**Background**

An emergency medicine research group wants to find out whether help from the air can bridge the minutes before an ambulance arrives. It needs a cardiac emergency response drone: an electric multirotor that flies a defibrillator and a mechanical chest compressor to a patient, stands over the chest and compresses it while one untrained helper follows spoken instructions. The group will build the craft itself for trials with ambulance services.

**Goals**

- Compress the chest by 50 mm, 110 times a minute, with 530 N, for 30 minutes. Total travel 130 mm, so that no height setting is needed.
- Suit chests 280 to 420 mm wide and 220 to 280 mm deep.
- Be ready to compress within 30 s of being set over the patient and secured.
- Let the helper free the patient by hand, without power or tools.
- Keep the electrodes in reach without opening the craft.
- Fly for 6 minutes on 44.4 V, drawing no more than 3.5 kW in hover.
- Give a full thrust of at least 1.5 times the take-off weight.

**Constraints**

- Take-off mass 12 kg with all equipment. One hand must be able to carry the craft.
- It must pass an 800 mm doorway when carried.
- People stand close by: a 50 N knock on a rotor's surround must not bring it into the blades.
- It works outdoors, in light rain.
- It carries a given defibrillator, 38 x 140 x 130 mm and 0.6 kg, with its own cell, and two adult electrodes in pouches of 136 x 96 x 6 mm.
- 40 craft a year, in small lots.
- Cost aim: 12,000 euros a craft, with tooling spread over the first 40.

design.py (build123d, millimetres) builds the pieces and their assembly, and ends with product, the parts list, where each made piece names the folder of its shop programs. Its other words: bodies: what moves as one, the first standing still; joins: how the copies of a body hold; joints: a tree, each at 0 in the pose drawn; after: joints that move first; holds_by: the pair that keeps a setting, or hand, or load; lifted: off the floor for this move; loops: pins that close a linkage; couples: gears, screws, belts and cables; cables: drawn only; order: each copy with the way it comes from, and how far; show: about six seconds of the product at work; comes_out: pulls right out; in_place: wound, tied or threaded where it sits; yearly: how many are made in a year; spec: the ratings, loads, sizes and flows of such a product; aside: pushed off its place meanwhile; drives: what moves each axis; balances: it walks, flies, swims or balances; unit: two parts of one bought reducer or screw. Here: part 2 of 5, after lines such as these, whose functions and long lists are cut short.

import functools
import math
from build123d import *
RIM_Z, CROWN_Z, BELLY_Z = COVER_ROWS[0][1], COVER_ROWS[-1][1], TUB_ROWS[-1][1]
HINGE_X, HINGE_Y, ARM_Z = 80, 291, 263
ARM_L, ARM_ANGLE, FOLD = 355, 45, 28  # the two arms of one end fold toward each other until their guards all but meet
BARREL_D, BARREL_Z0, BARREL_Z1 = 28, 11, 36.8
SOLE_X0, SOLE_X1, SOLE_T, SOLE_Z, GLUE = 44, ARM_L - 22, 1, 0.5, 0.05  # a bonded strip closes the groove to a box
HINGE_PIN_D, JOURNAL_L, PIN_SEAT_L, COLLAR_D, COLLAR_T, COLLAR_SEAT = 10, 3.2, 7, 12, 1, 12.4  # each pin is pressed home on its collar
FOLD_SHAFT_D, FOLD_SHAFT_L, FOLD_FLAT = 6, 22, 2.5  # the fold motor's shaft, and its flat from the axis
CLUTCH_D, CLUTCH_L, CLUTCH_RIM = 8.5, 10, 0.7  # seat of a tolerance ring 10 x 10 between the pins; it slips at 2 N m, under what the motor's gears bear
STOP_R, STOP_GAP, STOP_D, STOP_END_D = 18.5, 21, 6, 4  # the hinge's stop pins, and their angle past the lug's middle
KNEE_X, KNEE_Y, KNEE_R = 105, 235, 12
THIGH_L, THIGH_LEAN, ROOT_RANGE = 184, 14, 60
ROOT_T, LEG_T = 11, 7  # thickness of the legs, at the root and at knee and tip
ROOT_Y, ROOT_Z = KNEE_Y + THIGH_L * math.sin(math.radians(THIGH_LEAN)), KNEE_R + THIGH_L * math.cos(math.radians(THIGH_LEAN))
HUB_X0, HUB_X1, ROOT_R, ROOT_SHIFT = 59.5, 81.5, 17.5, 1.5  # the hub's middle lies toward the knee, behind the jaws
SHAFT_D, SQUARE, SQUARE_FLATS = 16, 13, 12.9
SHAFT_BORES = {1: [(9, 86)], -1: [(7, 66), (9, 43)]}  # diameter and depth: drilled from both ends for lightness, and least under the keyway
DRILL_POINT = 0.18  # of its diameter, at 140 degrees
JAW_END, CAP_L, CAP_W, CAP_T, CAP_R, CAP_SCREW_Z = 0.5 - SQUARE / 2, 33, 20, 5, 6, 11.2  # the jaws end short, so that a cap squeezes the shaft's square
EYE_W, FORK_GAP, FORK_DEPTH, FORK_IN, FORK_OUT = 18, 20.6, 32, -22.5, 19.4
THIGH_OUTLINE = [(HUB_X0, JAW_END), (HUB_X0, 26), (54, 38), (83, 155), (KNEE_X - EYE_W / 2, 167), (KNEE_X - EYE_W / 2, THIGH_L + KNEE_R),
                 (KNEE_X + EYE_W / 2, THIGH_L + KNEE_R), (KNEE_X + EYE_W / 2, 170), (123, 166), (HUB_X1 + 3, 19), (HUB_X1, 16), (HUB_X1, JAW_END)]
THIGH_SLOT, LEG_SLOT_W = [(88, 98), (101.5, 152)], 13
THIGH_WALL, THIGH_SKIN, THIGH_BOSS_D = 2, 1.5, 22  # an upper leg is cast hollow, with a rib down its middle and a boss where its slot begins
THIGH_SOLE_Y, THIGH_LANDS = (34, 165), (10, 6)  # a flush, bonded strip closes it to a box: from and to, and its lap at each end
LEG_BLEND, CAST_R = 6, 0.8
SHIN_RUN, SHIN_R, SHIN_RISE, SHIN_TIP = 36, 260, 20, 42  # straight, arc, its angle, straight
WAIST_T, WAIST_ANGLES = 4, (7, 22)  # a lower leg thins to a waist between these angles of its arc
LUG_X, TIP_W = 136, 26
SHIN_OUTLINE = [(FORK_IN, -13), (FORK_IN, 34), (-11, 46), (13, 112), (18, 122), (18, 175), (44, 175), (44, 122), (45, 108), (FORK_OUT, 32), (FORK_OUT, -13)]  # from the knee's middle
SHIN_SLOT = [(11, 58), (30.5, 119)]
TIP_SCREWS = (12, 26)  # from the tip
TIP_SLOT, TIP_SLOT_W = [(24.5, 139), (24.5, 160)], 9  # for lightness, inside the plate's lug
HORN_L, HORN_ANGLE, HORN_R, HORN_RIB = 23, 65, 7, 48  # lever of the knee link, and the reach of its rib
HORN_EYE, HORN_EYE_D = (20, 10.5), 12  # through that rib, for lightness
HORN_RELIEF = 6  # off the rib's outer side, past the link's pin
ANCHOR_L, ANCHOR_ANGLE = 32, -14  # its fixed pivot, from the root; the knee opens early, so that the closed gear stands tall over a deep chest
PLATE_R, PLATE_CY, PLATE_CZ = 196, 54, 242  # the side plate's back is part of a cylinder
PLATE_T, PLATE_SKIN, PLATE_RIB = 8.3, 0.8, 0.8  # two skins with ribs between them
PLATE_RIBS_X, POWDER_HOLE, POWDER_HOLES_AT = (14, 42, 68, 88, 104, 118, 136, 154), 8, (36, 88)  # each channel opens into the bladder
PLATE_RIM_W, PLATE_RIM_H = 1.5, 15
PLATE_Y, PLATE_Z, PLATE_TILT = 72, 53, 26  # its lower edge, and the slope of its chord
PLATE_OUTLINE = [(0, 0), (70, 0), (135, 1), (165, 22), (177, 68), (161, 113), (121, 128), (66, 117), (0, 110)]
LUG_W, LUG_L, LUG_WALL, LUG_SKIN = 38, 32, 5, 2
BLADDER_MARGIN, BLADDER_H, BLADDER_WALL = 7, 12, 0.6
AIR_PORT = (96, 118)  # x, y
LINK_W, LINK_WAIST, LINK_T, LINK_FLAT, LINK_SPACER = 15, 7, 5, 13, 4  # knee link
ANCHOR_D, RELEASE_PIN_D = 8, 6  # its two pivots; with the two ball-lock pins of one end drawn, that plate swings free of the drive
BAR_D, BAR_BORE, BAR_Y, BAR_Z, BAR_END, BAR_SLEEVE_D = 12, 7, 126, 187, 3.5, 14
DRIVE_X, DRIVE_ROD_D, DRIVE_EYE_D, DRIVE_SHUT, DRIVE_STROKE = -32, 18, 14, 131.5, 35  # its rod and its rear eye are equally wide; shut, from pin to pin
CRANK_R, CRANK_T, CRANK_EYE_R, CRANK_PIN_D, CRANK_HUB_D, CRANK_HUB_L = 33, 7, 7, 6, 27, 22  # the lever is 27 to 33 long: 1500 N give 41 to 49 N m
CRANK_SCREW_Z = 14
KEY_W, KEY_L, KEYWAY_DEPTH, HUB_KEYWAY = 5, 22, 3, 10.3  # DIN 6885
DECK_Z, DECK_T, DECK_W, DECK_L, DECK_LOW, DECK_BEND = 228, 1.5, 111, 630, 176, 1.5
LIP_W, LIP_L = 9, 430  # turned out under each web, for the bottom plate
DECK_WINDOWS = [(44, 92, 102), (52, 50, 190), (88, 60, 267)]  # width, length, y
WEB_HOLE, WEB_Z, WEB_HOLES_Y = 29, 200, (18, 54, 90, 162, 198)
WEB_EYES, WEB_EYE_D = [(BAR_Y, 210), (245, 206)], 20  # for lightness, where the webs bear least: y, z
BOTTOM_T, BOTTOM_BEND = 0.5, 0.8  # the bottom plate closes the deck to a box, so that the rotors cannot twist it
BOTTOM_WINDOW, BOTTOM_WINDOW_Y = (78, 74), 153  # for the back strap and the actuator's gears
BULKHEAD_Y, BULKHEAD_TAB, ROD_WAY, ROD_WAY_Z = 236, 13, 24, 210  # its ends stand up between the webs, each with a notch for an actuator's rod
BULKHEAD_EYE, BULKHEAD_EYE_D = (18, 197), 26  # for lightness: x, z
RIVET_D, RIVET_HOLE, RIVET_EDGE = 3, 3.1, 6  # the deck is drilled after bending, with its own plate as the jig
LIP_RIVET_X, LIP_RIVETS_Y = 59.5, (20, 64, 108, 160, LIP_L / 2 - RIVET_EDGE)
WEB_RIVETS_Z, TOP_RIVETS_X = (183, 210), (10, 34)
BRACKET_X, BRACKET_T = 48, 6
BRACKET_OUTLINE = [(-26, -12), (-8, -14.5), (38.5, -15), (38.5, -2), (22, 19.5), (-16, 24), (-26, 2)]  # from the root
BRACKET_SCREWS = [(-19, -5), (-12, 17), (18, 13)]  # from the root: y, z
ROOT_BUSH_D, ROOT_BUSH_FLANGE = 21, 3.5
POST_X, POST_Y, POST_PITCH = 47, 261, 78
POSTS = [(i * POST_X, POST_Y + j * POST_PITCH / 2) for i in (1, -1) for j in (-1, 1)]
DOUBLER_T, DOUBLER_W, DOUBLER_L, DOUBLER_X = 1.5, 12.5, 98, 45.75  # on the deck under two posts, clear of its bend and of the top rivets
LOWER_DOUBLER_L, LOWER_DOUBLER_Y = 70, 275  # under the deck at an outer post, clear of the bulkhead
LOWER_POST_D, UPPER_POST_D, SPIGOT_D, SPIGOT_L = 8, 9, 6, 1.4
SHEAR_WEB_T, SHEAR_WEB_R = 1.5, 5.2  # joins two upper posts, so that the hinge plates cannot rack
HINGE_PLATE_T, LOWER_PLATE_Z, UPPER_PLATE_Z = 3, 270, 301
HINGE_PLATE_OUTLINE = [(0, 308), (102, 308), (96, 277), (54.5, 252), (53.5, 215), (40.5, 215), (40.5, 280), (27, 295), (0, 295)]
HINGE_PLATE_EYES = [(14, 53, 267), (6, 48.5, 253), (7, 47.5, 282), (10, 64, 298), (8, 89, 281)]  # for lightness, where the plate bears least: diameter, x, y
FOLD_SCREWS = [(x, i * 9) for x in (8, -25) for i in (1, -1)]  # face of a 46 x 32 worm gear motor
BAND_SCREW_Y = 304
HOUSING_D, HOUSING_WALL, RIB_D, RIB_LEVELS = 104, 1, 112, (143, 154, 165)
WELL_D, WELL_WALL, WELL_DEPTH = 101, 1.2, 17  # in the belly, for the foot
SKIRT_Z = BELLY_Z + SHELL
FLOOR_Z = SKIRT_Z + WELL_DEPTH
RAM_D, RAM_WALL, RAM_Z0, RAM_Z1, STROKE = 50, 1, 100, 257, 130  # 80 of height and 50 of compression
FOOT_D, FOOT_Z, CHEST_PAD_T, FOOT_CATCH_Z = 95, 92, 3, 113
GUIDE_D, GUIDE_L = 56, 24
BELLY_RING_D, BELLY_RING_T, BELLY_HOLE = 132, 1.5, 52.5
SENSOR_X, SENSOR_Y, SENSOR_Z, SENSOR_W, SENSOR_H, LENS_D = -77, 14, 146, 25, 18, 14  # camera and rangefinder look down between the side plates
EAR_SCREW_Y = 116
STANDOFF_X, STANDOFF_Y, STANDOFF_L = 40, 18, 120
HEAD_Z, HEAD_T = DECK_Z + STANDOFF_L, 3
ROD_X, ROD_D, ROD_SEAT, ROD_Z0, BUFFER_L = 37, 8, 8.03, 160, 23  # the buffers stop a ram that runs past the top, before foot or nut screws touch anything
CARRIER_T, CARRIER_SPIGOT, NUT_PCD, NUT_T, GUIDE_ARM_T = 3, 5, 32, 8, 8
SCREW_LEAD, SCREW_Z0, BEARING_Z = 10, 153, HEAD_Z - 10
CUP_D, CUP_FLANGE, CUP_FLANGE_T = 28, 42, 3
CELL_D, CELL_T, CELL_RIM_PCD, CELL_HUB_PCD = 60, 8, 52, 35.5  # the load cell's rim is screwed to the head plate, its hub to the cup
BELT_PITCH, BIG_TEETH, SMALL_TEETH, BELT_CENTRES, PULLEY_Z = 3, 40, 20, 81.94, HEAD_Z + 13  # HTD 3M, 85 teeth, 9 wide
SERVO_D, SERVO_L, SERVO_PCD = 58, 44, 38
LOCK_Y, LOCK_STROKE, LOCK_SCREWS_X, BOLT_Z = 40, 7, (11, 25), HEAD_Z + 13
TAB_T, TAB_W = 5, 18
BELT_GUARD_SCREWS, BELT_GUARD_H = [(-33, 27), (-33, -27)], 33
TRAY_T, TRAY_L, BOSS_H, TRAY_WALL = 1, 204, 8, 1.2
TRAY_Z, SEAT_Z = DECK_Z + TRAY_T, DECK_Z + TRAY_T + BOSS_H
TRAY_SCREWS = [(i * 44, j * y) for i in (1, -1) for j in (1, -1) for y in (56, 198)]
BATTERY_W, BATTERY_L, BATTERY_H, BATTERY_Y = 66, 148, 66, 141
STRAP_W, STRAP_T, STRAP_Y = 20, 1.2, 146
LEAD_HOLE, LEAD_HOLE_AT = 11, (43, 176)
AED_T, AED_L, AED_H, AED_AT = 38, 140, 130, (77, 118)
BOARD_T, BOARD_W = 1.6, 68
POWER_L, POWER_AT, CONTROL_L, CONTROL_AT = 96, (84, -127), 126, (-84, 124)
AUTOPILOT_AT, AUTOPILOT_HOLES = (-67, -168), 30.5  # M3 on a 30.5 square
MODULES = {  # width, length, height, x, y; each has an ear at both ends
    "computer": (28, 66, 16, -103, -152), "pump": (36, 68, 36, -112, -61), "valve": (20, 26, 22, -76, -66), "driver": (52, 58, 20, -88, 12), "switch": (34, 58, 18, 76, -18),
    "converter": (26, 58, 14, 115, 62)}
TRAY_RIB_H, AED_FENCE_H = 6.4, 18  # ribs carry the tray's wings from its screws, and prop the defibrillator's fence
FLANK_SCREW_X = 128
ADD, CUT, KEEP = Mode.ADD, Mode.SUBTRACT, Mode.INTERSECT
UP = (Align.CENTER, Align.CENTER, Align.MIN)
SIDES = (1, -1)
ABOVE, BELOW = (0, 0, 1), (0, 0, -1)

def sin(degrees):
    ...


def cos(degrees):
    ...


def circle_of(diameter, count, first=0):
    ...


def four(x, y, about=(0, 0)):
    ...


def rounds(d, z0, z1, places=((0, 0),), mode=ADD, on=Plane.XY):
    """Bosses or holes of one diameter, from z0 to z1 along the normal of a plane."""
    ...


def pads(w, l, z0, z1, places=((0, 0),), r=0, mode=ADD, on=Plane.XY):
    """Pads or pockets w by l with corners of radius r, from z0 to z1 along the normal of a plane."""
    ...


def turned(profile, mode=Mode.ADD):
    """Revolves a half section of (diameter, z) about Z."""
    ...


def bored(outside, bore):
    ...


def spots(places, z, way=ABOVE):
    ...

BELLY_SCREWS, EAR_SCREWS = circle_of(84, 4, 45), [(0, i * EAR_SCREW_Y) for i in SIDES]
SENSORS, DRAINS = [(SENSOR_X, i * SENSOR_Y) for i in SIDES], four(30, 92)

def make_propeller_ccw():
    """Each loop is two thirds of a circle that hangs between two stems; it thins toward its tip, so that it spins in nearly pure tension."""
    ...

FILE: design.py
def make_propeller_cw():
    with BuildPart() as prop:
        add(make_propeller_ccw())
        mirror(about=Plane.XZ, mode=Mode.REPLACE)
    return prop.part


# ---------------------------------------------------------------- landing gear
def thigh_side():
    """Side of an upper leg: along it from the root, and through it."""
    with BuildSketch() as side:
        Polygon((0, -ROOT_T / 2), (THIGH_L, -LEG_T / 2), (THIGH_L, LEG_T / 2), (0, ROOT_T / 2), align=None)
        with Locations((ROOT_SHIFT, 0)):
            Circle(ROOT_R)
        with Locations((THIGH_L, 0)):
            Circle(KNEE_R)
        fillet(side.vertices().filter_by(lambda v: 1 < abs(v.Y) < ROOT_T / 2), LEG_BLEND)
    return side.sketch


def leg_plan(outline, slot, root_r=3.2):
    with BuildSketch() as plan:
        Polygon(*outline, align=None)
        fillet(plan.vertices().filter_by(lambda v: 20 < v.Y < 172), root_r)
        SlotCenterPoint((Vector(slot[0]) + Vector(slot[1])) / 2, slot[1], LEG_SLOT_W, mode=CUT)
    return plan.sketch


THIGH_SCREW_X = (HUB_X0 + HUB_X1) / 2
CAP_SCREWS = [(THIGH_SCREW_X, i * CAP_SCREW_Z) for i in SIDES]
JAW_RELIEFS = [(SQUARE / 2 - 2.2, i * (SQUARE / 2 - 2.2)) for i in SIDES]


THIGH_FACES = [Plane((0, 0, i * ROOT_T / 2), (1, 0, 0), (0, i * (ROOT_T - LEG_T) / 2, THIGH_L)) for i in SIDES]  # the closed one, and the sole's


def thigh_plan(inset, start, end):
    """A length of the upper leg's outline and slot, moved in by inset."""
    with BuildSketch() as plan:
        add(leg_plan(THIGH_OUTLINE[::-1], THIGH_SLOT))
        offset(amount=-inset)
        with Locations((KNEE_X, (start + end) / 2)):
            Rectangle(2 * KNEE_X, end - start, mode=KEEP)
    return plan.sketch


@functools.cache
def thigh_pockets():
    """One on each side of the rib."""
    near, far = (Vector(end) for end in THIGH_SLOT)
    with BuildSketch() as plan:
        add(thigh_plan(THIGH_WALL, THIGH_SOLE_Y[0] + THIGH_LANDS[0], THIGH_SOLE_Y[1] - THIGH_LANDS[1]))
        SlotCenterPoint(near, near + (far - near) * 2, THIGH_WALL, mode=CUT)
        with Locations(near):
            Circle(THIGH_BOSS_D / 2, mode=CUT)
        fillet(plan.vertices().filter_by(lambda v: v.Y < near.Y + THIGH_BOSS_D / 2 or v.Y > far.Y + LEG_SLOT_W / 2), 2 * CAST_R)
    with BuildPart() as pockets:
        extrude(THIGH_FACES[0].offset(-THIGH_SKIN) * plan.sketch, amount=ROOT_T, dir=BELOW)
        fillet([edge for floor in pockets.faces().sort_by(Axis.Z)[-2:] for edge in floor.edges()], CAST_R)
    return pockets.part


@functools.cache
def thigh_casting():
    with BuildPart() as leg:
        extrude(leg_plan(THIGH_OUTLINE[::-1], THIGH_SLOT), amount=2 * ROOT_R, both=True)
        extrude(Plane.YZ * thigh_side(), amount=2 * KNEE_X, dir=(1, 0, 0), mode=KEEP)
        pads(2 * KNEE_X, THIGH_SOLE_Y[1] - THIGH_SOLE_Y[0], -1, SOLE_T + GLUE, [(KNEE_X, sum(THIGH_SOLE_Y) / 2)], mode=CUT, on=THIGH_FACES[1])  # bed of the sole
        add(thigh_pockets(), mode=CUT)
    return leg.part


def thigh_sole_outline():
    return thigh_plan(0.2, THIGH_SOLE_Y[0] + 0.2, THIGH_SOLE_Y[1] - 0.2)


def make_upper_leg_sole():
    with BuildPart() as sole:
        extrude(thigh_sole_outline(), amount=SOLE_T, dir=ABOVE)
    return sole.part


def jaw_gap():
    """Jaws for the square of the leg shaft, with room for the cutter in the corners."""
    with BuildSketch() as gap:
        with Locations((SQUARE / 2 - 15, 0)):
            Rectangle(30, SQUARE)
        with Locations(*JAW_RELIEFS):
            Circle(2.6)
    return gap.sketch


def make_upper_leg():
    with BuildPart() as leg:
        add(thigh_casting())
        extrude(Plane.YZ * jaw_gap(), amount=KNEE_X, dir=(1, 0, 0), mode=CUT)
        rounds(10, 0, 2 * KNEE_X, [(THIGH_L, 0)], CUT, Plane.YZ)
        rounds(5, -JAW_END, -JAW_END - 13, CAP_SCREWS, CUT, Plane.XZ)
    return leg.part


def make_leg_cap():
    with BuildPart() as cap:
        pads(CAP_W, CAP_L, 0, CAP_T, r=CAP_R)
        rounds(5.5, 0, CAP_T, [(0, z) for x, z in CAP_SCREWS], CUT)
    return cap.part


SHIN_BEND_END = Vector(SHIN_RUN + SHIN_R * sin(SHIN_RISE), SHIN_R * (1 - cos(SHIN_RISE)))
SHIN_WAY = Vector(cos(SHIN_RISE), sin(SHIN_RISE))
SHIN_END = SHIN_BEND_END + SHIN_WAY * SHIN_TIP
HORN = Vector(cos(HORN_ANGLE), sin(HORN_ANGLE)) * HORN_L
TIP_HOLES = [tuple(SHIN_END - SHIN_WAY * s)[:2] for s in TIP_SCREWS]


def shin_waist():
    """Scooped from the upper face, where the leg bends least."""
    start, end = WAIST_ANGLES
    on_arc = lambda angle, r: (SHIN_RUN + r * sin(angle), SHIN_R - r * cos(angle))
    with BuildSketch() as scoop:
        with BuildLine():
            arc = ThreePointArc(on_arc(start, SHIN_R - LEG_T / 2), on_arc((start + end) / 2, SHIN_R + LEG_T / 2 - WAIST_T), on_arc(end, SHIN_R - LEG_T / 2))
            Line(arc @ 1, arc @ 0)
        make_face()
    return scoop.sketch


def shin_side(horn):
    """Side of a lower leg: inward from the knee, and up. The inner cheek of the fork carries the horn."""
    with BuildSketch() as side:
        with BuildLine():
            Line((0, 0), (SHIN_RUN, 0))
            CenterArc((SHIN_RUN, SHIN_R), SHIN_R, -90, SHIN_RISE)
            Line(SHIN_BEND_END, SHIN_END)
            offset(amount=LEG_T / 2, side=Side.BOTH)
        make_face()
        add(shin_waist(), mode=CUT)
        Circle(KNEE_R)
        if horn:
            spread = math.degrees(math.acos((KNEE_R - HORN_R) / HORN_L))
            back = Vector(cos(HORN_ANGLE + spread), sin(HORN_ANGLE + spread))
            front = HORN + Vector(cos(56), sin(56)) * HORN_R
            Polygon((0, 0), (HORN_RIB, 0), (HORN_RIB, LEG_T / 2), front, HORN, HORN + back * HORN_R, back * KNEE_R, align=None)
            with Locations(HORN):
                Circle(HORN_R)
        fillet(side.vertices().filter_by(lambda v: abs(abs(v.Y) - LEG_T / 2) < 0.01 and 0 < v.X < SHIN_RUN - 1), LEG_BLEND - 1.5)
    return side.sketch


def shin_plan():
    with BuildSketch() as plan:
        add(leg_plan(SHIN_OUTLINE[::-1], SHIN_SLOT))
        RectangleRounded(FORK_GAP, 2 * FORK_DEPTH, 5.2, mode=CUT)
        SlotCenterPoint((Vector(TIP_SLOT[0]) + Vector(TIP_SLOT[1])) / 2, TIP_SLOT[1], TIP_SLOT_W, mode=CUT)
    return plan.sketch


TIP_X = LUG_X - KNEE_X + TIP_W / 2  # outer side of the tip


@functools.cache
def shin_casting():
    with BuildPart() as relief:
        pads(2 * HORN_RELIEF, HORN_RIB, LEG_T / 2, 2 * HORN_L, [(FORK_IN, HORN.X + HORN_R + HORN_RIB / 2)], 3)
        fillet(relief.faces().sort_by(Axis.Z)[0].edges(), CAST_R)
    with BuildPart() as leg:
        extrude(Plane.YZ * shin_side(False), amount=60, both=True)
        extrude(Plane.YZ * shin_side(True), amount=60, dir=(-1, 0, 0))
        extrude(shin_plan(), amount=60, both=True, mode=KEEP)
        add(relief.part, mode=CUT)
    return leg.part


@functools.cache
def make_lower_leg_a():
    with BuildPart() as leg:
        add(shin_casting())
        rounds(8, 0, FORK_OUT, mode=CUT, on=Plane.YZ)  # shoulder screw 8, M6
        rounds(6, FORK_IN, 0, mode=CUT, on=Plane.YZ)
        rounds(RELEASE_PIN_D, FORK_IN, 0, [(HORN.X, HORN.Y)], CUT, Plane.YZ)
        rounds(HORN_EYE_D, FORK_IN, 0, [HORN_EYE], CUT, Plane.YZ)
        rounds(4, TIP_X - 12, TIP_X, TIP_HOLES, CUT, Plane.YZ)
    return leg.part


def make_lower_leg_b():
    with BuildPart() as leg:
        add(make_lower_leg_a())
        mirror(about=Plane.YZ, mode=Mode.REPLACE)
    return leg.part


PLATE_FACE = Plane((0, PLATE_Y, PLATE_Z), (1, 0, 0), (0, -sin(PLATE_TILT), cos(PLATE_TILT)))  # the side plate's chord
LUG = Plane((0, KNEE_Y - SHIN_END.X, KNEE_R + SHIN_END.Y), (1, 0, 0), (0, sin(SHIN_RISE), cos(SHIN_RISE)))  # the lower legs' tips
LUG_SCREWS = [(KNEE_Y - y, KNEE_R + z) for y, z in TIP_HOLES]
PORT_WAY = Vector(0, PLATE_CY - AIR_PORT[1], math.sqrt(PLATE_R ** 2 - (PLATE_CY - AIR_PORT[1]) ** 2)) / PLATE_R
NIPPLE = Plane(Vector(AIR_PORT[0], PLATE_CY, PLATE_CZ) - PORT_WAY * PLATE_R, (1, 0, 0), PORT_WAY)


def plate_outline(inset, lift):
    """The side plate's outline on its chord plane, moved in by inset; lift gives each point's height over that plane."""
    half = [Vector(p) for p in PLATE_OUTLINE]
    edge = Edge.make_spline(half + [Vector(-p.X, p.Y) for p in half[-2:0:-1]], periodic=True)
    ring = [edge @ (k / 36) + (edge % (k / 36)).rotate(Axis.Z, 90) * inset for k in range(36)]
    loop = Edge.make_spline([PLATE_FACE.from_local_coords((p.X, p.Y, lift(p.Y))) for p in ring], periodic=True, parameters=list(range(37)))
    return Wire([loop.trim(k / 6, (k + 1) / 6) for k in range(6)])


def on_plate(r):
    """Height over the chord plane of a point r inside the side plate's back."""
    centre = PLATE_FACE.to_local_coords(Vector(0, PLATE_CY, PLATE_CZ))
    return lambda w: centre.Z - math.sqrt((PLATE_R - r) ** 2 - (w - centre.Y) ** 2)


def plate_layer(r0, r1, inset=0):
    """What lies between r0 and r1 inside the side plate's back, within its outline."""
    with BuildPart() as layer:
        extrude(Face(plate_outline(inset, lambda w: -30)), amount=60, dir=PLATE_FACE.z_dir)
        rounds(2 * (PLATE_R - r0), -200, 200, [(PLATE_CY, PLATE_CZ)], KEEP, Plane.YZ)
        rounds(2 * (PLATE_R - r1), -200, 200, [(PLATE_CY, PLATE_CZ)], CUT, Plane.YZ)
    return layer.part


def plate_channels():
    """Run up the side plate between its skins; the powder leaves them by holes that the bladder then covers."""
    *inner, last = [(a + b) / 2 for a, b in zip(PLATE_RIBS_X, PLATE_RIBS_X[1:])] + [PLATE_RIBS_X[-1] + 6]
    places = [(x, w) for x in [0, *inner, *[-x for x in inner]] for w in POWDER_HOLES_AT] + [(i * last, PLATE_OUTLINE[4][1]) for i in SIDES]
    with BuildPart() as holes:
        rounds(POWDER_HOLE, -30, 30, places, on=PLATE_FACE)
        rounds(2 * (PLATE_R - PLATE_T / 2), -200, 200, [(PLATE_CY, PLATE_CZ)], KEEP, Plane.YZ)
    with BuildPart() as channels:
        add(plate_layer(PLATE_SKIN, PLATE_T - PLATE_SKIN, PLATE_RIM_W))
        pads(PLATE_RIB, 400, -30, 30, [(i * x, 0) for i in SIDES for x in PLATE_RIBS_X], mode=CUT, on=PLATE_FACE)
        add(holes.part)
    return channels.part


def make_side_plate():
    lugs = [(i * LUG_X, LUG_L / 2 - 2) for i in SIDES]
    with BuildPart() as plate:
        pads(LUG_W, LUG_L + 8, -LEG_T / 2 - LUG_WALL, 45, [(x, y - 1) for x, y in lugs], 3, on=LUG)
        pads(LUG_W - 2 * LUG_SKIN, LUG_L + 8 - 2 * LUG_SKIN, LEG_T / 2 + 3, 45, [(x, y - 1) for x, y in lugs], 2, CUT, LUG)  # hollow
        rounds(6, 0, LEG_T / 2 + 3.1, [(x, y + 4) for x, y in lugs], CUT, LUG)
        rounds(2 * (PLATE_R - PLATE_T + 1), -200, 200, [(PLATE_CY, PLATE_CZ)], CUT, Plane.YZ)
        add(plate_layer(0, PLATE_RIM_H))
        add(plate_layer(PLATE_T, PLATE_RIM_H + 2, PLATE_RIM_W), mode=CUT)  # leaves a rim round the bladder
        add(plate_channels(), mode=CUT)
        pads(TIP_W + 0.4, LUG_L + 9, -LEG_T / 2 - 0.15, LEG_T / 2 + 0.15, [(x, y + 2.6) for x, y in lugs], mode=CUT, on=LUG)
        for i in SIDES:
            rounds(4.5, i * LUG_X, i * (LUG_X + LUG_W / 2), LUG_SCREWS, CUT, Plane.YZ)
        rounds(4.4, -7, 1, on=NIPPLE)  # barbed, for an air line 6 x 4
        with Locations(NIPPLE.offset(-10)):
            Cone(2.05, 2.7, 4, align=UP)
        rounds(2.5, -10, PLATE_T / 2, mode=CUT, on=NIPPLE)
    return plate.part


@functools.cache
def cushion(wall=0):
    """The slack bladder's skin, or the room inside it; both run on through the plate."""
    edge = BLADDER_MARGIN + 2
    rings = [(edge + wall, lambda w: -25 - wall), (edge + wall, on_plate(PLATE_T + 4 - 0.2 * wall)), (edge + 3.5 + 0.8 * wall, on_plate(PLATE_T + 9 - 0.7 * wall)),
             (edge + 13, on_plate(PLATE_T + BLADDER_H + 0.7 - wall)), (edge + 13, lambda w: 30)]
    with BuildPart() as body:
        add(Solid.make_loft([plate_outline(*ring) for ring in rings], ruled=True))
        rounds(2 * (PLATE_R - PLATE_T - BLADDER_H + wall), -200, 200, [(PLATE_CY, PLATE_CZ)], CUT, Plane.YZ)
    return body.part


def bladder_rim():
    return plate_layer(-1, PLATE_T + BLADDER_WALL, BLADDER_MARGIN - 2)


def make_bladder():
    with BuildPart() as bladder:
        add(cushion())
        add(bladder_rim())
        add(cushion(BLADDER_WALL), mode=CUT)
        rounds(2 * (PLATE_R - PLATE_T), -200, 200, [(PLATE_CY, PLATE_CZ)], KEEP, Plane.YZ)
    return bladder.part


ANCHOR = Vector(0, ROOT_Y + ANCHOR_L * cos(ANCHOR_ANGLE), ROOT_Z + ANCHOR_L * sin(ANCHOR_ANGLE))
HORN_PIN = Vector(0, KNEE_Y - HORN.X, KNEE_R + HORN.Y)
LINK_L = (HORN_PIN - ANCHOR).length
ANCHOR_X, HORN_X = BRACKET_X - LINK_SPACER, KNEE_X + FORK_IN  # the faces that the link lies against
LINK_SET = HORN_X - ANCHOR_X
LINK_MIDDLE = [(-LINK_W, 0), (LINK_FLAT, 0), (LINK_L - LINK_FLAT, LINK_SET), (LINK_L + LINK_W, LINK_SET)]
LINK_BEND_R = 5
LINK_EYES = [(ANCHOR_D, 0, 0), (RELEASE_PIN_D, LINK_L, LINK_SET)]  # diameter, x, z


def link_outline(length):
    """Widest at the eyes and over the two bends."""
    full, slim = LINK_FLAT + 4, LINK_FLAT + 20
    with BuildSketch() as outline:
        with Locations((length / 2, 0)):
            SlotCenterToCenter(length, LINK_W)
        for i in SIDES:
            Polygon(*[(x, i * w / 2) for x, w in ((full, LINK_W), (slim, LINK_WAIST), (length - slim, LINK_WAIST), (length - full, LINK_W))][::i], align=None, mode=CUT)
    return outline.sketch


def make_knee_link():
    """Crosses the upper leg, so that the knee opens as the root swings out."""
    with BuildPart() as link:
        with BuildSketch(Plane.XZ):
            with BuildLine():
                FilletPolyline(*LINK_MIDDLE, radius=LINK_BEND_R + LINK_T / 2)
                offset(amount=LINK_T / 2, side=Side.BOTH)
            make_face()
        extrude(amount=LINK_W, both=True)
        with BuildSketch():
            add(link_outline(LINK_L))
        extrude(amount=2 * LINK_SET, both=True, mode=KEEP)
        for d, x, z in LINK_EYES:
            rounds(d, z - LINK_T, z + LINK_T, [(x, 0)], CUT)
    return link.part


SQUARE_X, CRANK_X = HUB_X0 - 0.5, DRIVE_X - CRANK_T / 2  # where the squares begin, and the crank
KEY_X = CRANK_X + CRANK_HUB_L / 2
SHAFT_END = [(SHAFT_D, BRACKET_X - 3.5), (SHAFT_D - 0.1, BRACKET_X - 3), (SHAFT_D - 0.1, HUB_X1 - 0.5), (SHAFT_D - 1.1, HUB_X1)]
LEG_SHAFT = [(d, -z) for d, z in SHAFT_END[::-1]] + SHAFT_END


def make_leg_shaft():
    with BuildPart() as shaft:
        turned(bored(LEG_SHAFT, 0))
        for i in SIDES:
            with BuildSketch(Plane.XY.offset(i * SQUARE_X)):
                Circle(SHAFT_D)
                Rectangle(SQUARE, SQUARE_FLATS, mode=CUT)
            extrude(amount=i * HUB_X1, mode=CUT)
            for d, depth in SHAFT_BORES[i]:
                turned([(0, i * HUB_X1), (d, i * HUB_X1), (d, i * (HUB_X1 - depth)), (0, i * (HUB_X1 - depth - DRILL_POINT * d))], CUT)
        with BuildSketch(Plane.YZ.offset(SHAFT_D / 2 - KEYWAY_DEPTH)):
            with Locations((0, KEY_X)):
                SlotOverall(KEY_L, KEY_W, rotation=90)
        extrude(amount=KEYWAY_DEPTH, mode=CUT)
    return shaft.part


CRANK_BORE = SHAFT_D + 0.03

CRANK_SCREW = Plane((0, 0, CRANK_SCREW_Z), (1, 0, 0), (0, 1, 0))


def crank_outline():
    spread = math.degrees(math.acos((CRANK_HUB_D / 2 - CRANK_EYE_R) / CRANK_R))
    with BuildSketch() as outline:
        with BuildLine():
            hub, eye = CenterArc((0, 0), CRANK_HUB_D / 2, spread - 180, 360 - 2 * spread), CenterArc((-CRANK_R, 0), CRANK_EYE_R, 180 - spread, 2 * spread)
            Line(hub @ 1, eye @ 0)
            Line(eye @ 1, hub @ 0)
        make_face()
    return outline.sketch


def make_leg_crank():
    """Keyed on the leg shaft; a set screw keeps it under the actuator's fork."""
    with BuildPart() as crank:
        extrude(crank_outline(), amount=CRANK_T, dir=ABOVE)
        rounds(CRANK_HUB_D, 0, CRANK_HUB_L)
        with Locations((0, 0, CRANK_HUB_L)):
            CounterSinkHole(CRANK_BORE / 2, CRANK_BORE / 2 + 0.5, CRANK_HUB_L, 90)
        pads(HUB_KEYWAY, KEY_W, 0, CRANK_HUB_L, [(HUB_KEYWAY / 2, 0)], mode=CUT)
        rounds(CRANK_PIN_D, 0, CRANK_T, [(-CRANK_R, 0)], CUT)
        rounds(4, 0, CRANK_HUB_D, mode=CUT, on=CRANK_SCREW)
    return crank.part


BAR_CLIP_X, BAR_GROOVE, BAR_GROOVE_W = DECK_W / 2 + 0.1, 10, 1.25  # DIN 6799, 10
BAR_TIP = [(BAR_D, BAR_CLIP_X + BAR_END - 0.5), (BAR_D - 1, BAR_CLIP_X + BAR_END)]
CROSS_BAR = [(d, -z) for d, z in BAR_TIP[::-1]] + BAR_TIP


def make_cross_bar():
    """Stands in both webs of the deck, and carries a leg drive's rear eye and one half of the back strap."""
    with BuildPart() as bar:
        turned(bored(CROSS_BAR, BAR_BORE))
        for i in SIDES:
            with BuildSketch(Plane.XY.offset(i * BAR_CLIP_X)):
                Circle(BAR_D)
                Circle(BAR_GROOVE / 2, mode=CUT)
            extrude(amount=i * BAR_GROOVE_W, mode=CUT)
    return bar.part


ROOT_BUSH_L = DECK_W / 2 - BRACKET_X
ROOT_BUSH = [(ROOT_BUSH_D - 0.9, -ROOT_BUSH_L), (ROOT_BUSH_D + 0.1, 0.5 - ROOT_BUSH_L), (ROOT_BUSH_D + 0.1, 0), (25, 0), (25, ROOT_BUSH_FLANGE)]
ROOT_BORE = SHAFT_D + 0.1  # it closes as the bush is pressed in


def make_root_bush():
    with BuildPart() as bush:
        turned(bored(ROOT_BUSH, ROOT_BORE))
    return bush.part


# ---------------------------------------------------------------- frame
ANCHOR_AT = (ANCHOR.Y - ROOT_Y, ANCHOR.Z - ROOT_Z)
BRACKET_HOLES = [(ROOT_BUSH_D, [(0, 0)]), (6, [ANCHOR_AT]), (5, BRACKET_SCREWS)]


def bracket_outline():
    with BuildSketch() as outline:
        Polygon(*BRACKET_OUTLINE, align=None)
        fillet(outline.vertices(), 5)
    return outline.sketch


def make_leg_bracket():
    with BuildPart() as bracket:
        extrude(bracket_outline(), amount=BRACKET_T)
        for d, places in BRACKET_HOLES:
            rounds(d, 0, BRACKET_T, places, CUT)
    return bracket.part


STANDOFFS = four(STANDOFF_X, STANDOFF_Y)
STRAP_SLOTS = four((BATTERY_W + STRAP_T) / 2, STRAP_Y)
BAND_SCREWS = [(0, i * BAND_SCREW_Y) for i in SIDES]
DECK_POSTS = [(i * x, i * y) for i in SIDES for x, y in POSTS]
LIP_Z, TAB_RIVET_Y = DECK_LOW - DECK_BEND - DECK_T, BULKHEAD_Y - BULKHEAD_TAB + RIVET_EDGE
LIP_RIVETS = [place for y in LIP_RIVETS_Y for place in four(LIP_RIVET_X, y)]
WEB_RIVETS = [(i * TAB_RIVET_Y, z) for i in SIDES for z in WEB_RIVETS_Z]  # in each web: y, z
TOP_RIVETS = [(i * x, i * TAB_RIVET_Y) for i in SIDES for x in TOP_RIVETS_X]


def ram_way():
    """Room for the ram and its guide arm."""
    with BuildSketch() as way:
        Circle(RAM_D / 2 + 3)
        SlotCenterToCenter(2 * ROD_X, 19)
    return way.sketch


def deck_openings():
    with BuildSketch() as openings:
        add(ram_way())
        for w, l, y in DECK_WINDOWS:
            with Locations((0, y), (0, -y)):
                RectangleRounded(w, l, 10)
        with Locations(*STRAP_SLOTS):
            SlotOverall(STRAP_W + 4, 3, rotation=90)
        for d, places in ((4.5, STANDOFFS + DECK_POSTS), (3.4, TRAY_SCREWS), (5.4, BAND_SCREWS), (LEAD_HOLE, four(*LEAD_HOLE_AT))):
            with Locations(*places):
                Circle(d / 2)
    return openings.sketch


WEB_HOLES = [(WEB_HOLE, [(y, WEB_Z) for y in WEB_HOLES_Y]), (WEB_EYE_D, WEB_EYES), (BAR_D + 0.2, [(BAR_Y, BAR_Z)]), (ROOT_BUSH_D + 0.6, [(ROOT_Y, ROOT_Z)]),
             (5.3, [(ROOT_Y + y, ROOT_Z + z) for y, z in BRACKET_SCREWS])]
ANCHOR_NOTCH, ANCHOR_NOTCH_Y = (20, 16, 4), ANCHOR.Y + 6


def web_openings():
    """In each of the deck's two webs: y, z. Their lower corners are cut away for the anchor screws' tips."""
    with BuildSketch() as openings:
        for i in SIDES:
            for d, places in WEB_HOLES:
                with Locations(*[(i * y, z) for y, z in places]):
                    Circle(d / 2)
            with Locations((i * ANCHOR_NOTCH_Y, ANCHOR.Z - 4)):
                RectangleRounded(*ANCHOR_NOTCH)
    return openings.sketch


def rivet_holes():
    rounds(RIVET_HOLE, LIP_Z - BOTTOM_T, LIP_Z + DECK_T, LIP_RIVETS, CUT)
    rounds(RIVET_HOLE, -DECK_W, DECK_W, WEB_RIVETS, CUT, Plane.YZ)
    rounds(RIVET_HOLE, DECK_Z - DECK_T - BOTTOM_T, DECK_Z, TOP_RIVETS, CUT)


def make_deck():
    with BuildPart() as deck:
        with BuildSketch(Plane.XZ) as section:
            with Locations((0, DECK_LOW - 10)):
                for inset, mode in ((0, ADD), (DECK_T, CUT)):
                    RectangleRounded(DECK_W - 2 * inset, DECK_Z - DECK_LOW + 10 - inset, DECK_BEND + DECK_T - inset, align=(Align.CENTER, Align.MIN), mode=mode)
                Rectangle(2 * DECK_W, 20, mode=CUT)
        extrude(amount=DECK_L / 2, both=True)
        with BuildSketch(Plane.XZ):
            for i in SIDES:
                x, z = i * (DECK_W - DECK_T) / 2, DECK_LOW - DECK_BEND - DECK_T / 2
                with BuildLine() as middle:
                    FilletPolyline((x, DECK_LOW + 1), (x, z), (i * (DECK_W / 2 + LIP_W), z), radius=DECK_BEND + DECK_T / 2)
                trace(middle.line, line_width=DECK_T)
        extrude(amount=LIP_L / 2, both=True)
        extrude(deck_openings(), amount=DECK_Z, dir=(0, 0, 1), mode=CUT)
        extrude(Plane.YZ * web_openings(), amount=DECK_W, both=True, mode=CUT)
        rivet_holes()
    return deck.part


def make_deck_doubler():
    """Lies on the deck under two posts, and shares its bending where the inner one presses; turned over, it fits the other flank."""
    w, l, y = DECK_WINDOWS[-1]
    with BuildPart() as doubler:
        pads(DOUBLER_W, DOUBLER_L, 0, DOUBLER_T, [(DOUBLER_X, POST_Y)], 4)
        pads(w, l, 0, DOUBLER_T, [(0, y)], 10, CUT)
        rounds(4.5, 0, DOUBLER_T, POSTS[:2], CUT)
    return doubler.part


def make_lower_doubler():
    """Lies between the deck and an outer post's washer, which pulls it up; its wider window clears the crank pin."""
    w, l, y = DECK_WINDOWS[-1]
    with BuildPart() as doubler:
        pads(DOUBLER_W, LOWER_DOUBLER_L, 0, DOUBLER_T, [(DOUBLER_X, LOWER_DOUBLER_Y)], 4)
        pads(w + 3, l, 0, DOUBLER_T, [(0, y)], 10, CUT)
        rounds(4.5, 0, DOUBLER_T, POSTS[1:2], CUT)
    return doubler.part


BOTTOM_FOLD = BOTTOM_BEND + BOTTOM_T  # what a bend takes from each of its legs
BULKHEAD_W, BULKHEAD_TOP = DECK_W - 2 * (DECK_T + BOTTOM_FOLD), DECK_Z - DECK_T - BOTTOM_FOLD
SIDE_TAB, TOP_TAB = [(min(row) - RIVET_EDGE, max(row) + RIVET_EDGE) for row in (WEB_RIVETS_Z, TOP_RIVETS_X)]  # from, to


def bottom_outline():
    """The flat between the bulkheads."""
    with BuildSketch() as outline:
        RectangleRounded(DECK_W + 2 * LIP_W, LIP_L, 3)
        Rectangle(BULKHEAD_W, 2 * (BULKHEAD_Y - BOTTOM_FOLD))
        fillet(outline.vertices().filter_by(lambda v: abs(v.X) < DECK_W / 2 and abs(v.Y) < TAB_RIVET_Y), 6)
        Circle(HOUSING_D / 2 + 2, mode=CUT)
        with Locations((0, BOTTOM_WINDOW_Y), (0, -BOTTOM_WINDOW_Y)):
            RectangleRounded(*BOTTOM_WINDOW, 10, mode=CUT)
    return outline.sketch


def bulkhead_openings():
    """In the tail's bulkhead: x, z."""
    with BuildSketch() as openings:
        SlotCenterPoint((DRIVE_X, DECK_Z), (DRIVE_X, ROD_WAY_Z), ROD_WAY)
        with Locations(BULKHEAD_EYE):
            Circle(BULKHEAD_EYE_D / 2)
    return openings.sketch


def folded(on, span, *corners):
    """A strip of the bottom plate's sheet, bent at the corners of its middle line, over a span along the normal of a plane."""
    with BuildSketch(on.offset(span[0])) as section:
        with BuildLine() as middle:
            FilletPolyline(*corners, radius=BOTTOM_BEND + BOTTOM_T / 2)
        trace(middle.line, line_width=BOTTOM_T)
    extrude(section.sketch, amount=span[1] - span[0], dir=on.z_dir)


def make_bottom_plate():
    """Riveted to the deck's lips; each end is bent up to a bulkhead, whose tabs are riveted to both webs and the back."""
    x, y, low, high = (DECK_W - BOTTOM_T) / 2 - DECK_T, BULKHEAD_Y - BOTTOM_T / 2, LIP_Z - BOTTOM_T / 2, DECK_Z - DECK_T - BOTTOM_T / 2
    tip = BULKHEAD_Y - BULKHEAD_TAB
    with BuildPart() as bulkhead:
        folded(Plane.YZ, (-BULKHEAD_W / 2, BULKHEAD_W / 2), (tip, low), (y, low), (y, BULKHEAD_TOP))
        folded(Plane.XY, SIDE_TAB, (-x, tip), (-x, y), (x, y), (x, tip))
        folded(Plane.YZ, TOP_TAB, (y, WEB_Z), (y, high), (tip, high))
        extrude(Plane.XZ * bulkhead_openings(), amount=BULKHEAD_Y, dir=(0, 1, 0), mode=CUT)
    with BuildPart() as plate:
        extrude(Plane.XY.offset(LIP_Z) * bottom_outline(), amount=BOTTOM_T, dir=BELOW)
        with PolarLocations(0, 2):
            add(bulkhead.part)
        rivet_holes()
    return plate.part


HINGES = [Location((i * HINGE_X, HINGE_Y, 0), (0, 0, 90 - i * (90 - ARM_ANGLE))) for i in SIDES]


def at_hinges(places):
    return [tuple((hinge * Location((x, i * y))).position)[:2] for hinge, i in zip(HINGES, SIDES) for x, y in places]


STOP_PINS = at_hinges([(STOP_R * cos(a), STOP_R * sin(a)) for a in (180 - STOP_GAP, 180 + FOLD + STOP_GAP)])
PLATE_LEAD_IN = 0.3
HINGE_PLATE_HOLES = [(12, at_hinges([(0, 0)])), (SPIGOT_D, POSTS), (STOP_END_D, STOP_PINS)]


def hinge_plate_outline():
    with BuildSketch() as outline:
        Polygon(*HINGE_PLATE_OUTLINE[-2:0:-1], *[(-x, y) for x, y in HINGE_PLATE_OUTLINE[1:]], align=None)
        fillet(outline.vertices().filter_by(lambda v: v.Y > 300), 16)
        fillet(outline.vertices().filter_by(lambda v: abs(v.X) < 30 or 230 < v.Y < 260), 20)  # the inside corners, where the stress gathers
        fillet(outline.vertices().filter_by(lambda v: (round(abs(v.X), 2), round(v.Y, 2)) in HINGE_PLATE_OUTLINE[1:-1]), 6)
        for d, x, y in HINGE_PLATE_EYES:
            with Locations((x, y), (-x, y)):
                Circle(d / 2, mode=CUT)
    return outline.sketch


def make_hinge_plate():
    with BuildPart() as plate:
        extrude(hinge_plate_outline(), amount=HINGE_PLATE_T, dir=(0, 0, 1))
        for d, places in HINGE_PLATE_HOLES:
            with Locations(*spots(places, 0, BELOW)):
                CounterSinkHole(d / 2, d / 2 + PLATE_LEAD_IN, HINGE_PLATE_T, 90)
        with Locations(*spots(at_hinges(FOLD_SCREWS), 0, BELOW)):
            CounterSinkHole(1.7, 3.4, HINGE_PLATE_T, 90)
    return plate.part


def spigot(d, z, way, hole=SPIGOT_D, length=SPIGOT_L):
    """Half section of a post's end, from its shoulder at z."""
    return [(d, z), (hole - 0.1, z), (hole - 0.1, z + way * (length - 0.3)), (hole - 0.7, z + way * length)]


LOWER_POST_L, UPPER_POST_L = LOWER_PLATE_Z - DECK_Z - DOUBLER_T, UPPER_PLATE_Z - LOWER_PLATE_Z - HINGE_PLATE_T
POST_THREAD = 15
LOWER_POST = [(LOWER_POST_D - 0.8, 0), (LOWER_POST_D, 0.4), *spigot(LOWER_POST_D, LOWER_POST_L, 1)]
WEB_POSTS = [(0, i * POST_PITCH / 2) for i in SIDES]
STOP_PIN = [*spigot(STOP_D, 0, -1, STOP_END_D, HINGE_PLATE_T - 0.2)[::-1], *spigot(STOP_D, UPPER_POST_L - 0.1, 1, STOP_END_D, HINGE_PLATE_T - 0.2)]
HINGE_PIN = [(HINGE_PIN_D - 1, -PIN_SEAT_L), (HINGE_PIN_D + 0.04, 0.5 - PIN_SEAT_L), (HINGE_PIN_D + 0.04, -COLLAR_T), (COLLAR_D, -COLLAR_T), (COLLAR_D, -0.1),
             (HINGE_PIN_D, -0.1), (HINGE_PIN_D, JOURNAL_L - 0.5), (HINGE_PIN_D - 1, JOURNAL_L)]  # from the barrel's face
PIN_BORE = [(7, JOURNAL_L), (6.03, JOURNAL_L - 0.5), (6.03, -PIN_SEAT_L)]


def make_lower_post():
    top = LOWER_POST_L + SPIGOT_L
    with BuildPart() as post:
        turned(bored(LOWER_POST, 3.3))
        rounds(4, 0, POST_THREAD, mode=CUT)
        rounds(4, top - POST_THREAD, top, mode=CUT)
    return post.part


def shear_web_outline():
    with BuildSketch() as outline:
        Rectangle(SHEAR_WEB_T, POST_PITCH)
        with Locations(*WEB_POSTS):
            Circle(UPPER_POST_D / 2)
        fillet(outline.vertices().filter_by(lambda v: abs(v.X) < SHEAR_WEB_T), SHEAR_WEB_R)
    return outline.sketch


def make_shear_web():
    """Two posts in one piece with the wall between them; their spigots stand in both hinge plates."""
    with BuildPart() as web:
        extrude(shear_web_outline(), amount=UPPER_POST_L, dir=ABOVE)
        rounds(SPIGOT_D - 0.05, -SPIGOT_L, UPPER_POST_L + SPIGOT_L, WEB_POSTS)
        rounds(4.3, -SPIGOT_L, UPPER_POST_L + SPIGOT_L, WEB_POSTS, CUT)
    return web.part


def make_stop_pin():
    """Stands in both hinge plates."""
    with BuildPart() as pin:
        turned(bored(STOP_PIN, 0))
    return pin.part


def make_hinge_pin():
    """Hollow: the fold motor's shaft passes through the upper one."""
    with BuildPart() as pin:
        turned(HINGE_PIN + PIN_BORE)
    return pin.part


CLUTCH_HUB = [(HINGE_PIN_D - 0.1, -CLUTCH_RIM), (HINGE_PIN_D - 0.1, 0), (CLUTCH_D, 0), (CLUTCH_D, CLUTCH_L), (HINGE_PIN_D - 0.1, CLUTCH_L), (HINGE_PIN_D - 0.1, CLUTCH_L + CLUTCH_RIM)]
CLUTCH_Z = BARREL_Z0 + PIN_SEAT_L + CLUTCH_RIM + 0.2


def clutch_bore():
    """Fits the fold motor's shaft and its flat."""
    with BuildSketch() as bore:
        Circle(FOLD_SHAFT_D / 2 + 0.02)
        with Locations((FOLD_FLAT + 1.02, 0)):
            Rectangle(2, FOLD_SHAFT_D, mode=CUT)
    return bore.sketch


def make_clutch_hub():
    """Turns the arm through a tolerance ring, so that a pushed arm gives way and spares the motor's gears."""
    with BuildPart() as hub:
        turned(bored(CLUTCH_HUB, 0))
        extrude(clutch_bore(), amount=2 * CLUTCH_L, both=True, mode=CUT)
        with Locations((0, 0, CLUTCH_L + CLUTCH_RIM)):
            CounterSinkHole(2, FOLD_SHAFT_D / 2 + 0.5, 2, 90)
    return hub.part


# ---------------------------------------------------------------- compressor
RODS = [(i * ROD_X, 0) for i in SIDES]


def make_piston_housing():
    top, inner = DECK_Z - DECK_T, HOUSING_D - 2 * HOUSING_WALL
    ribs = [point for z in RIB_LEVELS for point in ((HOUSING_D, z), (RIB_D, z + 2), (RIB_D, z + 6), (HOUSING_D, z + 8))]
    hollows = [point for z in RIB_LEVELS for point in ((inner, z + 1.5), (RIB_D - 3, z + 3.2), (RIB_D - 3, z + 4.8), (inner, z + 6.5))]
    seat = FLOOR_Z + GUIDE_L
    with BuildPart() as housing:
        turned([(inner, SKIRT_Z), (HOUSING_D, SKIRT_Z), *ribs, (HOUSING_D, top), (inner, top), *hollows[::-1]])
        turned([(GUIDE_D, FLOOR_Z), (RIB_D - 2, FLOOR_Z), (RIB_D - 2, FLOOR_Z + 2.5), (GUIDE_D + 5, FLOOR_Z + 2.5), (GUIDE_D + 5, seat + 2), (RAM_D + 2, seat + 2), (RAM_D + 2, seat), (GUIDE_D, seat)])
        for x, y in STANDOFFS:
            along = Plane.XY.rotated((0, 0, math.degrees(math.atan2(y, x))))
            pads(HOUSING_D / 2 - math.hypot(x, y) - 1, 9, top - 14, top, [((HOUSING_D / 2 + math.hypot(x, y) - 1) / 2, 0)], on=along)
        rounds(10, top - 14, top, STANDOFFS)
        rounds(5, top - 11, top, STANDOFFS, CUT)
        rounds(ROD_D + 5, FLOOR_Z, ROD_Z0 + 14, RODS)
        rounds(ROD_D + 0.2, ROD_Z0, top, RODS, CUT)
        for i in SIDES:  # ears that hold the tub
            pads(12, EAR_SCREW_Y - 45, SKIRT_Z, SKIRT_Z + 2, [(0, i * (EAR_SCREW_Y + 53) / 2)], 3)
            pads(2, EAR_SCREW_Y - 56, SKIRT_Z, SKIRT_Z + 8, [(0, i * (EAR_SCREW_Y + 55) / 2)])
        rounds(inner, SKIRT_Z, SKIRT_Z + 2, mode=CUT)
        pads(SENSOR_W + 3.6, 2 * SENSOR_Y + SENSOR_W + 3.6, SENSOR_Z - 1.5, SENSOR_Z + 6, [(SENSOR_X, 0)], 2)  # cradle of camera and rangefinder
        pads(12, 10, SENSOR_Z - 1.5, SENSOR_Z + 3, [(SENSOR_X + SENSOR_W / 2 + 5, 0)])
        pads(SENSOR_W + 0.4, SENSOR_W + 0.4, SENSOR_Z, SENSOR_Z + 6, SENSORS, mode=CUT)
        rounds(LENS_D + 1, SENSOR_Z - 2, SENSOR_Z, SENSORS, CUT)
        for z, places in ((FLOOR_Z, BELLY_SCREWS), (SKIRT_Z, EAR_SCREWS)):
            rounds(7, z, z + 10, places)
            rounds(2.3, z, z + 10, places, CUT)
    return housing.part


def make_piston_sleeve():
    with BuildPart() as sleeve:
        with BuildSketch():
            Circle(HOUSING_D / 2)
            Circle(HOUSING_D / 2 - 0.8, mode=CUT)
        extrude(amount=STANDOFF_L)
        for z in (0, STANDOFF_L - 6):  # eyes round the standoffs
            rounds(15, z, z + 6, STANDOFFS)
        rounds(8.8, 0, STANDOFF_L, STANDOFFS, CUT)
    return sleeve.part


GUIDE_BUSH = [(GUIDE_D - 0.3, 0), (GUIDE_D - 0.3, GUIDE_L - 0.9), (GUIDE_D - 1.5, GUIDE_L - 0.3)]  # shut in between housing and belly ring
GUIDE_BORE = RAM_D + 0.3
CARRIER = [(RAM_D - 2 * RAM_WALL - 1.2, -CARRIER_SPIGOT), (RAM_D - 2 * RAM_WALL - 0.2, 0.5 - CARRIER_SPIGOT), (RAM_D - 2 * RAM_WALL - 0.2, 0), (RAM_D - 0.4, 0), (RAM_D - 0.4, CARRIER_T)]
CARRIER_BORE = 24.05
NUT_SCREWS, SERVO_SCREWS = circle_of(NUT_PCD, 4, 45), circle_of(SERVO_PCD, 4, 45)
CELL_SCREWS, CUP_SCREWS = circle_of(CELL_RIM_PCD, 4, 45), circle_of(CELL_HUB_PCD, 4)
CUP_Z0, CUP_Z1, CUP_LIP = -3.5, 17.5, 18  # from the lower bearing
CUP_SEAT = HEAD_Z - CELL_T - BEARING_Z
CUP = [(CUP_D, CUP_Z0), (CUP_D, CUP_SEAT - CUP_FLANGE_T), (CUP_FLANGE, CUP_SEAT - CUP_FLANGE_T), (CUP_FLANGE, CUP_SEAT), (CUP_D, CUP_SEAT), (CUP_D, CUP_Z1 - 0.5), (CUP_D - 1, CUP_Z1)]
CUP_BORE = [(23, CUP_Z0), (22, CUP_Z0 + 0.5), (22, 14), (CUP_LIP, 14), (CUP_LIP, CUP_Z1)]
CLIP_GROOVE = (23, -1.1, 0)  # DIN 472, 22


def make_guide_bush():
    with BuildPart() as bush:
        turned(bored(GUIDE_BUSH, GUIDE_BORE))
    return bush.part


def make_ram():
    with BuildPart() as ram:
        with BuildSketch():
            Circle(RAM_D / 2)
            Circle(RAM_D / 2 - RAM_WALL, mode=CUT)
        extrude(amount=RAM_Z1 - RAM_Z0)
        rounds(3.4, -RAM_D, RAM_D, [(0, FOOT_CATCH_Z - RAM_Z0)], CUT, Plane.YZ)
    return ram.part


def make_nut_carrier():
    with BuildPart() as carrier:
        turned(bored(CARRIER, CARRIER_BORE))
        rounds(4, -CARRIER_SPIGOT, CARRIER_T, NUT_SCREWS, CUT)
    return carrier.part


def guide_arm_outline():
    with BuildSketch() as outline:
        Circle(21.5)
        SlotCenterToCenter(2 * ROD_X, 16)
        fillet(outline.vertices().filter_by(lambda v: abs(v.X) < 22 and abs(v.Y) > 1), 4)
        Circle(7.5, mode=CUT)
    return outline.sketch


GUIDE_ARM_HOLES = [(ROD_D + 0.2, RODS), (4.5, NUT_SCREWS)]


def make_guide_arm():
    """Slides on both guide rods: the ram's second bearing, which keeps side loads and torque off the ball nut."""
    with BuildPart() as arm:
        extrude(guide_arm_outline(), amount=GUIDE_ARM_T)
        for d, places in GUIDE_ARM_HOLES:
            rounds(d, 0, GUIDE_ARM_T, places, CUT)
    return arm.part


def make_piston_foot():
    """Bears on the ram's end; two fingers snap into its cross holes and stay under its surface, so that the foot draws right up into the belly."""
    neck, plug, catch, wall = RAM_Z0 - FOOT_Z, RAM_D - 2 * RAM_WALL - 0.3, FOOT_CATCH_Z - FOOT_Z, 1.2
    top = catch + 3
    with BuildPart() as foot:
        with BuildSketch(Plane.XZ):
            with BuildLine():
                Polyline((RAM_D / 2, neck), (plug / 2, neck), (plug / 2, top - 0.4), (plug / 2 - 0.4, top), (plug / 2 - wall, top), (plug / 2 - wall, 3), (0, 3), (0, 0), (FOOT_D / 2, 0), (FOOT_D / 2, 3))
                ThreePointArc((FOOT_D / 2, 3), (33, 5), (RAM_D / 2, neck))
            make_face()
        revolve(axis=Axis.Z)
        pads(RAM_D, 1, neck, top, [(0, i * 4.5) for i in SIDES], mode=CUT)
        with BuildSketch(Plane.XZ):  # barbs: a ramp above, a square ledge below
            Polygon((plug / 2 - 0.2, catch - 1.2), (RAM_D / 2 - 0.4, catch - 1.2), (RAM_D / 2 - 0.4, catch - 0.7), (plug / 2 - 0.2, catch + 1.4), align=None)
            mirror(about=Plane.YZ)
        extrude(amount=1.1, both=True)
    return foot.part


def make_chest_pad():
    with BuildPart() as pad:
        Cylinder(FOOT_D / 2 - 1, CHEST_PAD_T, align=UP)
    return pad.part


def make_belly_ring():
    """Its flange clamps the tub; the well inside it takes the foot."""
    inner, roof, under = WELL_D - 2 * WELL_WALL, FLOOR_Z - BELLY_RING_T, BELLY_Z - BELLY_RING_T
    with BuildPart() as ring:
        turned([(BELLY_HOLE, roof), (inner, roof), (inner, under), (BELLY_RING_D, under), (BELLY_RING_D, BELLY_Z), (WELL_D, BELLY_Z), (WELL_D, FLOOR_Z - 0.5), (WELL_D - 1, FLOOR_Z), (BELLY_HOLE, FLOOR_Z)])
        rounds(3.4, roof, FLOOR_Z, BELLY_SCREWS, CUT)
    return ring.part


def make_bearing_cup():
    with BuildPart() as cup:
        turned(CUP + CUP_BORE[::-1])
        rounds(*CLIP_GROOVE, mode=CUT)
        rounds(3.4, CUP_Z0, CUP_SEAT, CUP_SCREWS, CUT)
    return cup.part


LOCK_SCREWS = [(x, i * LOCK_Y) for i in SIDES for x in LOCK_SCREWS_X]


def head_plate_outline():
    with BuildSketch() as outline:
        Circle(HOUSING_D / 2 + 1)
        SlotCenterPoint((-BELT_CENTRES / 2, 0), (-BELT_CENTRES, 0), SERVO_D - 6)
        RectangleRounded(68, 2 * LOCK_Y + 32, 8)
        Circle(CUP_D / 2 + 5, mode=CUT)
        with Locations((0, LOCK_Y), (0, -LOCK_Y)):
            RectangleRounded(TAB_T + 1, TAB_W + 1, 0.6, mode=CUT)
        with Locations((-BELT_CENTRES, 0)):  # slots, to tighten the belt
            SlotCenterToCenter(2, 16, mode=CUT)
            with Locations(*SERVO_SCREWS):
                SlotCenterToCenter(2, 4.5, mode=CUT)
        with Locations((-52, 0)):
            SlotOverall(30, 12, rotation=90, mode=CUT)
        for d, places in ((4.5, STANDOFFS + CELL_SCREWS), (3.4, LOCK_SCREWS), (20, [(-18, -LOCK_Y - 1)])):
            with Locations(*places):
                Circle(d / 2, mode=CUT)
    return outline.sketch


def make_head_plate():
    with BuildPart() as plate:
        extrude(head_plate_outline(), amount=HEAD_T)
        rounds(ROD_SEAT, 0, HEAD_T, RODS, CUT)
        rounds(3, 0, HEAD_T, BELT_GUARD_SCREWS, CUT)
    return plate.part


def pitch_radius(teeth):
    return teeth * BELT_PITCH / (2 * math.pi)


def belt_line(grow):
    """What the belt's pitch line encloses, grown by so much."""
    big, small = pitch_radius(BIG_TEETH), pitch_radius(SMALL_TEETH)
    lean = math.degrees(math.asin((big - small) / BELT_CENTRES))
    with BuildSketch() as area:
        with BuildLine():
            first, second = CenterArc((0, 0), big + grow, -90 - lean, 180 + 2 * lean), CenterArc((-BELT_CENTRES, 0), small + grow, 90 + lean, 180 - 2 * lean)
            Line(first @ 1, second @ 0)
            Line(second @ 1, first @ 0)
        make_face()
    return area.sketch


def make_belt_guard():
    """The compressor also runs with the cover off."""
    skirt = 6
    with BuildPart() as guard:
        pads(2, 2 * BELT_GUARD_SCREWS[0][1], skirt, 12, [(BELT_GUARD_SCREWS[0][0], 0)])
        extrude(Plane.XY.offset(skirt) * belt_line(5.2), amount=BELT_GUARD_H - skirt, dir=ABOVE)
        extrude(belt_line(4), amount=BELT_GUARD_H - 1.2, dir=ABOVE, mode=CUT)
        rounds(7, 0, 12, BELT_GUARD_SCREWS)
        rounds(3.4, 0, 12, BELT_GUARD_SCREWS, CUT)
    return guard.part


# ---------------------------------------------------------------- equipment tray
POWER_SCREWS, CONTROL_SCREWS = four(BOARD_W / 2 - 4, POWER_L / 2 - 4, POWER_AT), four(BOARD_W / 2 - 4, CONTROL_L / 2 - 4, CONTROL_AT)
AUTOPILOT_SCREWS = four(AUTOPILOT_HOLES / 2, AUTOPILOT_HOLES / 2, AUTOPILOT_AT)
MODULE_SCREWS = [(x, y + i * (l / 2 + 4)) for w, l, h, x, y in MODULES.values() for i in SIDES]
FLANK_SCREWS = [(i * FLANK_SCREW_X, 0) for i in SIDES]
BAYS = [(0, i * BATTERY_Y) for i in SIDES]
AED_STRAP_SLOTS = [(AED_AT[0] + i * (AED_T + STRAP_T) / 2, STRAP_Y) for i in SIDES]


def fence(w, l, height, places):
    """A wall round each place, for a box w by l."""
    pads(w + 0.6 + 2 * TRAY_WALL, l + 0.6 + 2 * TRAY_WALL, DECK_Z, TRAY_Z + height, places, TRAY_WALL)
    pads(w + 0.6, l + 0.6, TRAY_Z, TRAY_Z + height, places, mode=CUT)


def rib(start, end, rises_to=TRAY_RIB_H):
    run = Vector(end) - Vector(start)
    with BuildSketch(Plane((*start, DECK_Z), run, run.cross(Vector(ABOVE)))) as side:
        Polygon((0, 0), (run.length, 0), (run.length, TRAY_T + rises_to), (0, TRAY_T + TRAY_RIB_H), align=None)
    extrude(side.sketch, amount=TRAY_WALL / 2, both=True)
